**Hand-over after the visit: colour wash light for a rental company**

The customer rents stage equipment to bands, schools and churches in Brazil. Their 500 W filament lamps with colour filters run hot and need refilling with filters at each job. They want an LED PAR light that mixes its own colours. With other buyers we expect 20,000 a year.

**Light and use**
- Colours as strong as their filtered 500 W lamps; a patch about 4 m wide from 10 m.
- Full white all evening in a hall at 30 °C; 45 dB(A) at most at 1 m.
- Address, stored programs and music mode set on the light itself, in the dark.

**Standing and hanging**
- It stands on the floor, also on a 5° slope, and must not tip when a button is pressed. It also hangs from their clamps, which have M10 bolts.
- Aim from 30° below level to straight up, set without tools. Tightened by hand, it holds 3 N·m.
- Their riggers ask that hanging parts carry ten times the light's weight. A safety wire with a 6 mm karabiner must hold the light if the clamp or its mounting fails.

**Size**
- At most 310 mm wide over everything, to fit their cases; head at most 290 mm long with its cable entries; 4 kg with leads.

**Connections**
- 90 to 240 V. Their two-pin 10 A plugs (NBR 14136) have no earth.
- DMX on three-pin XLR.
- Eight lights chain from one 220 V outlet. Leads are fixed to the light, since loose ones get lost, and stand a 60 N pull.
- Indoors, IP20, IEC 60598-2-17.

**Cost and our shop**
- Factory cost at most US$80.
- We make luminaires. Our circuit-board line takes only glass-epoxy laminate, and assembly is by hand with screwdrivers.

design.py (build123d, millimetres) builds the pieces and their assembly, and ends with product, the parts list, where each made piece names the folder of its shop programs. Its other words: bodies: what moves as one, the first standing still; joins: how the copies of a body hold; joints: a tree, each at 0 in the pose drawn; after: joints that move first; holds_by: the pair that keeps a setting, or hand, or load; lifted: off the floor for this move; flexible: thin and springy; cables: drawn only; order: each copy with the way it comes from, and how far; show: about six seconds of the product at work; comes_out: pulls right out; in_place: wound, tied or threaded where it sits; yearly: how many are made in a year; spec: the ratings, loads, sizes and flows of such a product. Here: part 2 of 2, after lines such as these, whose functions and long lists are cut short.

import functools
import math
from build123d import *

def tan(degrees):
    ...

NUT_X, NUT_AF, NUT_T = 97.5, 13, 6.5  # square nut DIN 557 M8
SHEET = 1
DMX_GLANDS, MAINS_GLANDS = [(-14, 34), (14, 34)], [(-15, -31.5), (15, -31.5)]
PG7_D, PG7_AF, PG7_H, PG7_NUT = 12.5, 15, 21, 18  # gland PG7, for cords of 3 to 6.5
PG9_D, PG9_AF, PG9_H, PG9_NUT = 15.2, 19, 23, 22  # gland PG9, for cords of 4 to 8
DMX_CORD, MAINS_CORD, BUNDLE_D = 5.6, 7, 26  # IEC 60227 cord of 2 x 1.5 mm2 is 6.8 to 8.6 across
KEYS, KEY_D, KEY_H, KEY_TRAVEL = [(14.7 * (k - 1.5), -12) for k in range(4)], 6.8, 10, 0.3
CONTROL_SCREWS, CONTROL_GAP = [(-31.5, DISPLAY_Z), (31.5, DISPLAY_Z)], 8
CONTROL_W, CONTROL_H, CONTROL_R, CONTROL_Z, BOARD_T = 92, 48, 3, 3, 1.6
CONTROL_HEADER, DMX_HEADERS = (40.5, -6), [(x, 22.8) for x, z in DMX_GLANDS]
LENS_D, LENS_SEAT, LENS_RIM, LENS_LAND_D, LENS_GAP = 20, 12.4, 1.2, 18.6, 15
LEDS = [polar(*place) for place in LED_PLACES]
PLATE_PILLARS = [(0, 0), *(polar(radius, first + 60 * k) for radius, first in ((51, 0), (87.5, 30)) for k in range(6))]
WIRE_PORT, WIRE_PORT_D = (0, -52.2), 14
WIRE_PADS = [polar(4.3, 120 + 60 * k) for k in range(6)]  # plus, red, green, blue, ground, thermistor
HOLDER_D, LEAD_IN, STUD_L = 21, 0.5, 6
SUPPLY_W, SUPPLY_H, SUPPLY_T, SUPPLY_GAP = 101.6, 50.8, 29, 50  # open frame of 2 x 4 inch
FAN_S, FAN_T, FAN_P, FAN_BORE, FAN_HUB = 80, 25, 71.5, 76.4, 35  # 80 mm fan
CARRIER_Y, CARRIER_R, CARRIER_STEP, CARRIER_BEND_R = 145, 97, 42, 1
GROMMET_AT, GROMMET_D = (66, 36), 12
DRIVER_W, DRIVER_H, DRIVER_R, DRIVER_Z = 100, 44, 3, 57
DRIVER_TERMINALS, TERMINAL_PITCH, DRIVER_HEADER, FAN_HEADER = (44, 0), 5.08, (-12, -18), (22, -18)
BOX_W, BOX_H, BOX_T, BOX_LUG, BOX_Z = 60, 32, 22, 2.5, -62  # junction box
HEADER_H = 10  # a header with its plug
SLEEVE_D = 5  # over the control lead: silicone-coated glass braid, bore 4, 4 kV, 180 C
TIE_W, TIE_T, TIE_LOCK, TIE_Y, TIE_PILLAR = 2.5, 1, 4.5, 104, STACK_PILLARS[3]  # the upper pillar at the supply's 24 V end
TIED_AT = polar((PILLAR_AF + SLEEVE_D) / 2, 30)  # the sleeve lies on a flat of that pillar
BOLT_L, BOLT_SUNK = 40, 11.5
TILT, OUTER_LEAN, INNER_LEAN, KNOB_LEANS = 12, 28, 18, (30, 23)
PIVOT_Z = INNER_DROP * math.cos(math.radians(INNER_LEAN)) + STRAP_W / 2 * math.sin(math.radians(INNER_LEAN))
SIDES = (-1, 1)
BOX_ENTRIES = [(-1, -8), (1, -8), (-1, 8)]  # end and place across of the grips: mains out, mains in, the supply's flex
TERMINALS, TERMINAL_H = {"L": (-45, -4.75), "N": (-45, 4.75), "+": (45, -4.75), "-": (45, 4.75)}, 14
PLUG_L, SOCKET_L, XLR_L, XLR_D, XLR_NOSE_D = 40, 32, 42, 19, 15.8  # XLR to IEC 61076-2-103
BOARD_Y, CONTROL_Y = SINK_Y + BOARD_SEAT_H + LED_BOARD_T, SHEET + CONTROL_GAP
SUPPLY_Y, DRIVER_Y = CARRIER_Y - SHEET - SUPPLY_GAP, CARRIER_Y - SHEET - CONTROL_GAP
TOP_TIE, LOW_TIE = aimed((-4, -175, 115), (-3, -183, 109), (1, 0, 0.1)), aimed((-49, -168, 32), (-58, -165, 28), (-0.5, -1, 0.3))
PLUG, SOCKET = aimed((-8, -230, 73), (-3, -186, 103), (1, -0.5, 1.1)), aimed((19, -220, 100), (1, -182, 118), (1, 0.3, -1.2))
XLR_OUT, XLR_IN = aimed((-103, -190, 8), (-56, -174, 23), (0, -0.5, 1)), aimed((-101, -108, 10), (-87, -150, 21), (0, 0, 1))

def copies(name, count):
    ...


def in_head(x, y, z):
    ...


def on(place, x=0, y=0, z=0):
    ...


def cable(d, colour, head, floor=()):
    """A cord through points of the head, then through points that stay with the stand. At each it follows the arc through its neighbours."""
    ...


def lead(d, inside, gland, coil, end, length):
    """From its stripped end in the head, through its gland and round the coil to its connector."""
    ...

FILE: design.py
def terminal(k):
    """Where a wire enters the driver board's terminals, from the top: red, green, blue, plus, 24 V in, minus, ground, thermistor."""
    return DRIVER_TERMINALS[0] + 4, DRIVER_Y - BOARD_T - 4, DRIVER_Z + DRIVER_TERMINALS[1] + TERMINAL_PITCH * (3.5 - k)

def led_wire(pad, k, d, colour):
    """Soldered in the LED board; its bare end passes sink, shroud and grommet to terminal k. None is green, which would be taken for an earth."""
    (u, v), (x, y, z), (port_x, port_z), (hole_x, hole_z) = WIRE_PADS[pad], terminal(k), (WIRE_PORT[0], -WIRE_PORT[1]), GROMMET_AT
    return cable(d, colour, [(x, y, z), (x + 10, y - 4, (z + DRIVER_Z) / 2 - 6), (hole_x + 0.6 * u, y + 4, hole_z - 0.6 * v), (hole_x + 0.6 * u, CARRIER_Y + 3, hole_z - 0.6 * v),
                             (hole_x / 2, CARRIER_Y + 14 + 0.6 * u, port_z - 0.6 * v), *((port_x + u, depth, port_z - v) for depth in (CARRIER_Y + FAN_T - 2, CARRIER_Y + FAN_T + 6, BOARD_Y))])


def control_wire(v):
    """From its pin on the control board, through the sleeve, to its pin on the driver board."""
    (x0, z0), (x1, z1) = CONTROL_HEADER, (DRIVER_HEADER[0], DRIVER_Z + DRIVER_HEADER[1])
    return cable(1.3, "grey", [(x0, HEADER_Y, z0 + v), (x0, HEADER_Y + HEADER_H, z0 + v), *CONTROL_RUN, (x1 + v, DRIVER_TOP - HEADER_H, z1), (x1 + v, DRIVER_TOP, z1)])


def from_box(entry):
    """A cord's first points as it leaves its grip in the junction box."""
    end, v = BOX_ENTRIES[entry]
    y = CARRIER_Y - SHEET - BOX_T / 2
    return [(end * (BOX_W / 2 - 4), y, BOX_Z + v), (end * (BOX_W / 2 + 6), y, BOX_Z + v)]


def top(u, v):
    return on(TOP_TIE, u, v)


def low(u, v):
    return on(LOW_TIE, u, v)


def made(folder, material, finish):
    return {"folder": folder, "material": material, "finish": finish}


def bought(name, material, finish, grams, *threads):
    return {"bought": name, "material": material, "finish": finish, "grams": grams, "threads": [{"male": male, "d": d, "pitch": pitch, "from": [0, 0, z0], "to": [0, 0, z1]} for male, d, pitch, z0, z1 in threads]}


def pillar(length):
    return bought(f"brass pillar M3 x {length} with a stud of {STUD_L}", "brass", "brass", 0.22 * length, (True, 3, 0.5, 0, -STUD_L), (False, 3, 0.5, length, length - STUD_L))


def put(names, way=None, travel=40):
    return {"put": [names] if isinstance(names, str) else names, **({"from": list(way), "travel": travel} if way else {})}


BEAM, ABOVE = (Vector(in_head(*p)) - Vector(in_head(0, 0, 0)) for p in ((0, 1, 0), (0, 0, 1)))
AXLE = {"at": [0, 0, PIVOT_Z], "axis": [1, 0, 0]}
SLACK = {"left knob": 180, "right knob": 180}
GLAND, FAN, KEY = "black nylon cable gland {} with dome nut and rubber seal", "axial fan 80 x 80 x 25, 24 V 2.4 W, 64 m3/h", "tactile switch 12 x 12 x 10, through-hole, 1.6 N"
DISPLAY, MAINS = "four-digit seven-segment LED display 0.56 inch, red, common cathode", "two-pin mains plug NBR 14136, 250 V 10 A, moulded on 0.8 m of cord 2 x 1.5 mm2"
TERMINAL_Y, HEADER_Y, DRIVER_TOP = SUPPLY_Y - TERMINAL_H, CONTROL_Y + BOARD_T, DRIVER_Y - BOARD_T
FLEX_END = (TERMINALS["L"][0], TERMINAL_Y - 5, 0)  # the supply's flex keeps its sheath up to its plug
TIE_X, TIE_Z = (a + b for a, b in zip(TIE_PILLAR, TIED_AT))
CONTROL_RUN = [  # sleeved from plug to plug: a loop that lets the panel come 60 off, past the supply's 24 V end to the tie, then taut to the driver board
    (CONTROL_HEADER[0], HEADER_Y + HEADER_H + 5, CONTROL_HEADER[1]), (40, 32, -14), (40, 36, -30), (46, 45, -43), (56, 61, -43), (61, 73, -25), (57, 71, 3), (56, 84, 22),
    *((TIE_X, TIE_Y + v, TIE_Z) for v in (-TIE_W, TIE_W)), (49, 116, 28), (23, 121, 40), (8, 115, 40), (DRIVER_HEADER[0] + 3, DRIVER_TOP - HEADER_H - 6, DRIVER_Z + DRIVER_HEADER[1])]
SPACER = bought("brass pillar M3 x 8, tapped through", "brass", "brass", 1.4, (False, 3, 0.5, 0, CONTROL_GAP))
HEAD_COPIES = {
    "Upper shell": 1, "Lower shell": 1, "Shell screw": 4, "Pivot nut": 2, "Friction washer": 2, "Heat sink": 1, "Sink screw": 2, "Thermal pad": 1, "LED board": 1,
    "Emitter": len(LEDS), "Plate pillar": len(PLATE_PILLARS), "Lens holder": len(LEDS), "Lens": len(LEDS), "Cushion": 1, "Front plate": 1, "Plate screw": len(PLATE_PILLARS),
    "Shroud": 1, "Fan pillar": 4, "Carrier": 1, "Grommet": 1, "Fan frame": 1, "Fan screw": 4, "Driver spacer": 3, "Carrier screw": 3, "Driver board": 1, "Driver screw": 3,
    "Junction box": 1, "Box screw": 2, "Box nut": 2, "Supply pillar": 4, "Power supply": 1, "Supply screw": 4, "Lead tie": 1, "Rear panel": 1, "Panel screw": 4, "DMX gland": 2,
    "Mains gland": 2, "Gland locknut": 2, "Mains locknut": 2, "Board spacer": 2, "Spacer screw": 2, "Control board": 1, "Board screw": 2, "Display": 1, "Display segments": 1, "Key switch": 4, "Microphone": 1}
ALL = {name: copies(name, count) for name, count in HEAD_COPIES.items()}
BUTTONS = ["menu", "up", "down", "enter"]

product = {
    "name": "LED PAR stage light",
    "yearly": 20000,
    "pieces": {
        "Upper shell": made("upper_shell", "aluminium A380", "black paint"),
        "Lower shell": made("lower_shell", "aluminium A380", "black paint"),
        "Rear panel": made("rear_panel", "aluminium 5052-H32", "black paint"),
        "Outer yoke": made("outer_yoke", "structural steel S355", "black paint"),
        "Inner yoke": made("inner_yoke", "structural steel S355", "black paint"),
        "Friction washer": made("friction_washer", "rubber NBR", "black rubber"),
        "Yoke washer": made("yoke_washer", "rubber NBR", "black rubber"),
        "Knob": made("knob", "PA6-GF30", "black plastic"),
        "Heat sink": made("heat_sink", "aluminium A380", "aluminium"),
        "Thermal pad": made("thermal_pad", "silicone", "grey rubber"),  # a ceramic-filled gap filler of 1.5 W/mK, 40 Shore 00 (modulus 0.3 MPa), tacky on both faces
        "LED board": made("led_board", "FR4", "white plastic"),  # the finish of the three boards is their solder mask
        "Lens": made("lens", "PC", "clear"),  # its face is frosted, to mix the colours
        "Lens holder": made("lens_holder", "PC", "white plastic"),
        "Cushion": made("cushion", "foam", "black rubber"),  # silicone foam
        "Front plate": made("front_plate", "aluminium 5052-H32", "black paint"),
        "Shroud": made("shroud", "PC V0", "black plastic"),
        "Carrier": made("carrier", "aluminium 5052-H32", "black paint"),
        "Control board": made("control_board", "FR4", "green plastic"),
        "Driver board": made("driver_board", "FR4", "black plastic"),  # black like the carrier, since both are seen through the slots
        "Emitter": bought("power LED 3 W RGB, 3 x 350 mA, six leads and an insulated slug", "epoxy", "white plastic", 0.4),
        "Knob bolt": {"bought": f"ISO4017 M8x{BOLT_L}"},
        "Pivot nut": bought("square nut DIN 557 M8", "steel", "zinc steel", 5.5, (False, 8, 1.25, 0, NUT_T)),
        "Shell screw": {"bought": "ISO7045 M4x12"},
        "Sink screw": {"bought": "ISO7045 M4x12"},
        "Panel screw": {"bought": "ISO7045 M4x8"},
        "Plate screw": {"bought": "ISO7045 M3x6", "finish": "blackened steel"},
        "Supply screw": {"bought": "ISO7045 M3x6"},
        "Spacer screw": {"bought": "ISO7045 M3x5"},
        "Board screw": {"bought": "ISO7045 M3x5"},
        "Carrier screw": {"bought": "ISO7045 M3x5"},
        "Driver screw": {"bought": "ISO7045 M3x5"},
        "Box screw": {"bought": "ISO7045 M3x8"},
        "Box nut": {"bought": "ISO4032 M3"},
        "Fan screw": {"bought": "TAPPING 4.8x9.5"},
        "Plate pillar": pillar(LENS_GAP),
        "Fan pillar": pillar(FAN_T),
        "Supply pillar": pillar(SUPPLY_GAP),
        "Board spacer": SPACER,
        "Driver spacer": SPACER,
        "DMX gland": bought(GLAND.format("PG7"), "pa6", "black plastic", 4, (True, PG7_D, 1.27, 0, -8)),
        "Mains gland": bought(GLAND.format("PG9"), "pa6", "black plastic", 7, (True, PG9_D, 1.41, 0, -8)),
        "Gland locknut": bought("locknut PG7, nylon", "pa6", "black plastic", 1, (False, PG7_D, 1.27, 0, 5)),
        "Mains locknut": bought("locknut PG9, nylon", "pa6", "black plastic", 1.4, (False, PG9_D, 1.41, 0, 5)),
        "Junction box": bought("loop-through junction box for class II luminaires, 2 poles 250 V 16 A, with lid, a terminal for each core and three cord grips", "pa6", "black plastic", 24),
        "Grommet": bought("open grommet 12 x 8 for 1 mm sheet", "rubber", "black rubber", 0.8),
        "Fan frame": bought(FAN, "pbt, glass-filled", "black plastic", 44),
        "Fan rotor": bought(FAN, "pbt, glass-filled", "dark grey plastic", 30),
        "Power supply": bought("fan-cooled power supply 2 x 4 inch, open frame, class II double insulated, 90-264 V AC to 24 V 200 W, with mains fuse, a sheathed mains flex on a latching plug, and screw terminals for 24 V", "FR4", "dark grey plastic", 190),
        "Display": bought(DISPLAY, "epoxy", "#4a0c1c plastic", 8),
        "Display segments": bought(DISPLAY, "epoxy", "#c0182c plastic", 0.2),  # cast in the display, and no piece of their own
        "Key switch": bought(KEY, "pa6", "black plastic", 1),
        "Key button": bought(KEY, "pom", "black plastic", 0.4),
        "Microphone": bought("electret microphone capsule 9.7 x 6.7 with two pins", "aluminium 5052-H32", "aluminium", 0.8),
        "Mains plug": bought(MAINS, "pvc", "black plastic", 25),  # the grams of the four connectors leave out their cords, 145 in all
        "Plug pins": bought(MAINS, "brass", "brass", 4),
        "Mains socket": bought("two-pin mains socket 250 V 10 A, moulded on 0.8 m of cord 2 x 1.5 mm2", "pvc", "black plastic", 22),
        "DMX plug": bought("XLR 3-pin male plug, moulded on 0.7 m of cord 3 x 0.5 mm2", "pvc", "black plastic", 16),
        "DMX socket": bought("XLR 3-pin female plug, moulded on 0.7 m of cord 3 x 0.5 mm2", "pvc", "black plastic", 16),
        "Cable tie": {**bought("white nylon cable tie 3.6 x 140", "pa66", "white plastic", 0.7), "flexible": True},

        "Lead tie": {**bought("black heat-stabilised nylon cable tie 2.5 x 100", "pa66", "black plastic", 0.2), "flexible": True},
    },
    "bodies": {
        "stand": ["Outer yoke-1", *copies("Yoke washer", 2)],
        "prop yoke": ["Inner yoke-1"],
        "head": sum(ALL.values(), []),
        "left knob": ["Knob-1", "Knob bolt-1"],
        "right knob": ["Knob-2", "Knob bolt-2"],
        "rotor": ["Fan rotor-1"],
        **{name: [copy] for name, copy in zip(BUTTONS, copies("Key button", 4))},
    },
    "joins": [  # the threadlocker on all M3 and M4 threads is left out
        *([f"Knob-{k}", f"Knob bolt-{k}", "overmould"] for k in (1, 2)),
        *([copy, "Control board-1", "solder"] for copy in ALL["Key switch"] + ALL["Display"] + ALL["Microphone"]),
        *([copy, "LED board-1", "solder"] for copy in ALL["Emitter"]),
        ["Lead tie-1", "Supply pillar-4", "tie"],
    ],
    "joints": [  # the ranges of tilt and spread hold with the leads untied and led clear
        {"name": "tilt", "type": "hinge", "on": "stand", "moves": "head", **AXLE, "range": [-48, 196], "after": SLACK, "holds_by": ["Friction washer-1", "Inner yoke-1"]},
        {"name": "spread", "type": "hinge", "on": "stand", "moves": "prop yoke", **AXLE, "range": [-240, 48], "after": SLACK, "holds_by": ["Yoke washer-1", "Inner yoke-1"], "lifted": True},
        *({"name": name, "type": "screw", "on": "head", "moves": name, "at": AXLE["at"], "axis": [side, 0, 0], "pitch": 1.25, "range": [0, 3168], "comes_out": True} for side, name in zip(SIDES, SLACK)),
        {"name": "fan", "type": "hinge", "on": "head", "moves": "rotor", "at": AXLE["at"], "axis": list(-BEAM)},
        *({"name": name, "type": "slide", "on": "head", "moves": name, "at": in_head(x, 0, z), "axis": list(BEAM), "range": [0, KEY_TRAVEL]} for name, (x, z) in zip(BUTTONS, KEYS)),
    ],

    "cables": [  # cords, flex and sleeve bend on a radius of three times their size or more
        lead(DMX_CORD, [], DMX_GLANDS[0], [(-8, -162, 151), top(4, -9), (0, -190, 89), (-21, -190, 53), low(5, 8), (-90, -159, 58), (-86, -166, 89), (-63, -155, 122), (-28, -150, 134), top(-4, -3), (-8, -210, 106), (-29, -218, 64), low(10, -3)], XLR_IN, XLR_L),
        lead(DMX_CORD, [], DMX_GLANDS[1], [(9, -162, 151), top(10, 1), (10, -179, 97), (-10, -178, 52), low(-6, -8), (-90, -144, 32), (-106, -155, 58), (-73, -140, 110), (-32, -148, 129), top(-3, -3), (-2, -172, 93), (-19, -171, 51)], XLR_OUT, XLR_L),
        lead(MAINS_CORD, [*from_box(1), (57, 117, -62), (51, 94, -46), (22, 86, -34), (-22, 67, -35), (-26, 46, -34)], MAINS_GLANDS[0], [top(-9, 2), (-15, -204, 103), (-36, -206, 67), low(6, 1), (-93, -157, 44), (-96, -153, 75), (-65, -150, 108), (-32, -156, 124), top(-9, 1), (-11, -185, 97), (-28, -191, 55), low(8, 2), (-77, -142, 49), (-66, -132, 76), (-46, -143, 97), (-22, -147, 108), top(0, -6)], PLUG, PLUG_L),
        lead(MAINS_CORD, [*from_box(0), (-55, 119, -68), (-54, 91, -70), (-9, 71, -75), (17, 68, -61), (26, 45, -39)], MAINS_GLANDS[1], [top(8, -6), (5, -195, 92), (-18, -183, 48), low(-2, 7), (-68, -138, 50), (-55, -122, 74), (-32, -127, 90), (-12, -133, 104), top(-2, 3), (-17, -196, 90), (-29, -176, 51), low(-5, 0), (-84, -139, 43), (-74, -127, 77), (-52, -139, 100), (-20, -144, 115)], SOCKET, SOCKET_L),
        # Both mains cords cross under the supply, which lets the panel come 60 off. Then the supply's flex, and the DMX, 24 V, control, LED and fan wires
        cable(5.8, "black", [*from_box(2), (-56, 118, -46), (-57, 69, -42), (-52, 57, -20), (-47, 67, -3), FLEX_END]),
        *(cable(2.2, colour, [(*FLEX_END[:2], TERMINALS[pole][1] / 4), (FLEX_END[0], TERMINAL_Y, TERMINALS[pole][1])]) for pole, colour in (("L", "brown"), ("N", "blue"))),
        *(cable(1.8, colour, [(x + 0.7 * u, 20, 34), (x + u, 29, 28), (x + u, HEADER_Y, z)]) for x, z in DMX_HEADERS for u, colour in ((-2.5, "black"), (0, "blue"), (2.5, "red"))),
        *(cable(2.6, colour, [(TERMINALS[pole][0], TERMINAL_Y, TERMINALS[pole][1]), (48, 66, 12 + v), (57, 84, 38 + v), (64, 116, 50 + v), (58, *terminal(k)[1:]), terminal(k)]) for v, k, pole, colour in ((2, 4, "+", "red"), (-2, 5, "-", "black"))),
        cable(SLEEVE_D, "black", CONTROL_RUN),  # the sleeve is the control lead's second insulation from the mains
        *(control_wire(2.5 * (k - 2.5)) for k in range(6)),
        *(led_wire(pad, *wire) for pad, wire in enumerate(((3, 2.6, "white"), (0, 2.2, "red"), (1, 2.2, "orange"), (2, 2.2, "blue"), (6, 1.3, "black"), (7, 1.3, "yellow")))),
        *(cable(1.3, colour, [(FAN_HEADER[0] + v, DRIVER_TOP, DRIVER_Z + FAN_HEADER[1]), (FAN_HEADER[0] + 4 + v, 118, 36), (56, 120, 32 + v), (GROMMET_AT[0] + 0.55 * v, DRIVER_Y, GROMMET_AT[1]), (GROMMET_AT[0] + 0.55 * v, CARRIER_Y + 3, GROMMET_AT[1]), (60, 160, 12 + v), (FAN_S / 2 - 0.2, CARRIER_Y + FAN_T - 6, v)]) for v, colour in ((1.25, "red"), (-1.25, "black"))),  # the fan's red wire on pin 1 of its header, the fused 24 V
    ],
    "order": [
        {"group": "emitters", "steps": [put("LED board-1"), put(ALL["Emitter"], BEAM)]},
        {"group": "engine", "steps": [
            put("Heat sink-1"), put("Thermal pad-1", BEAM), put("@emitters", BEAM),
            *(put(ALL[name], BEAM) for name in ("Plate pillar", "Lens holder", "Lens", "Cushion", "Front plate", "Plate screw")),
            put("Shroud-1", -BEAM), put(ALL["Fan pillar"], -BEAM),
            {"group": "baffle", "steps": [
                put("Carrier-1"), put("Grommet-1", BEAM), put(ALL["Driver spacer"], -BEAM), put(ALL["Carrier screw"], BEAM),
                put("Junction box-1", -BEAM), put(ALL["Box screw"], -BEAM), put(ALL["Box nut"], BEAM), put(["Fan frame-1", "Fan rotor-1"], BEAM),
                *(put(ALL[name], -BEAM) for name in ("Fan screw", "Driver board", "Driver screw"))]},
            put("@baffle", -BEAM),
            *(put(ALL[name], -BEAM) for name in ("Supply pillar", "Power supply", "Supply screw")),
            {"put": ALL["Lead tie"], "in_place": "tied"}]},
        {"group": "controller", "steps": [put("Control board-1"), put(["Display-1", "Display segments-1"], -BEAM), put(ALL["Key switch"] + copies("Key button", 4) + ALL["Microphone"], -BEAM)]},
        {"group": "panel", "steps": [
            put("Rear panel-1"), put(ALL["DMX gland"] + ALL["Mains gland"], -BEAM), put(ALL["Gland locknut"] + ALL["Mains locknut"], BEAM), put(ALL["Board spacer"], BEAM),
            put(ALL["Spacer screw"], -BEAM), put("@controller", BEAM), put(ALL["Board screw"], BEAM)]},
        *({"group": f"knob {k}", "steps": [put(f"Knob bolt-{k}"), put(f"Knob-{k}", (side, 0, 0))]} for k, side in zip((1, 2), SIDES)),  # each is moulded over its bolt
        put("Lower shell-1"), put(ALL["Pivot nut"], ABOVE), put("@engine", ABOVE, 130), put(ALL["Sink screw"], ABOVE), put("Upper shell-1", ABOVE, 130), put(ALL["Shell screw"], -ABOVE, 70),
        put("@panel", -BEAM), put(ALL["Panel screw"], -BEAM),
        *(put(f"Friction washer-{k}", (side, 0, 0)) for k, side in zip((1, 2), SIDES)),
        put("Inner yoke-1", (0, tan(INNER_LEAN), -1), 150),
        *(put(f"Yoke washer-{k}", (side, 0, 0)) for k, side in zip((1, 2), SIDES)),
        put("Outer yoke-1", (0, -tan(OUTER_LEAN), -1), 210),
        *(put(f"@knob {k}", (side, 0, 0)) for k, side in zip((1, 2), SIDES)),
        put(["Mains plug-1", "Plug pins-1", "Mains socket-1", "DMX plug-1", "DMX socket-1"], (0, -1, 0)),  # the cords are threaded through the glands and connected before the upper shell is closed, with the panel lying off on their slack
        {"put": copies("Cable tie", 2), "in_place": "tied"},
    ],
    "show": [
        {"move": {"enter": KEY_TRAVEL}, "seconds": 0.3}, {"move": {"enter": 0}, "light": True, "seconds": 0.3},
        {"move": {**SLACK, "fan": 720}, "seconds": 0.8}, {"move": {"tilt": -30, "fan": 1800}, "seconds": 1.2}, {"move": {"tilt": 35, "fan": 3600}, "seconds": 2},
        {"move": {"left knob": 0, "right knob": 0, "fan": 4320}, "seconds": 0.8}, {"move": {"fan": 5040}, "light": True, "seconds": 0.8, "steady": True},
    ],
    "spec": {"volts": 230, "watts": 185, "ip": 20, "size": [286, None, None], "grams": 3800, "loads": [{"joint": "tilt", "newton_metres": 3}]},
}
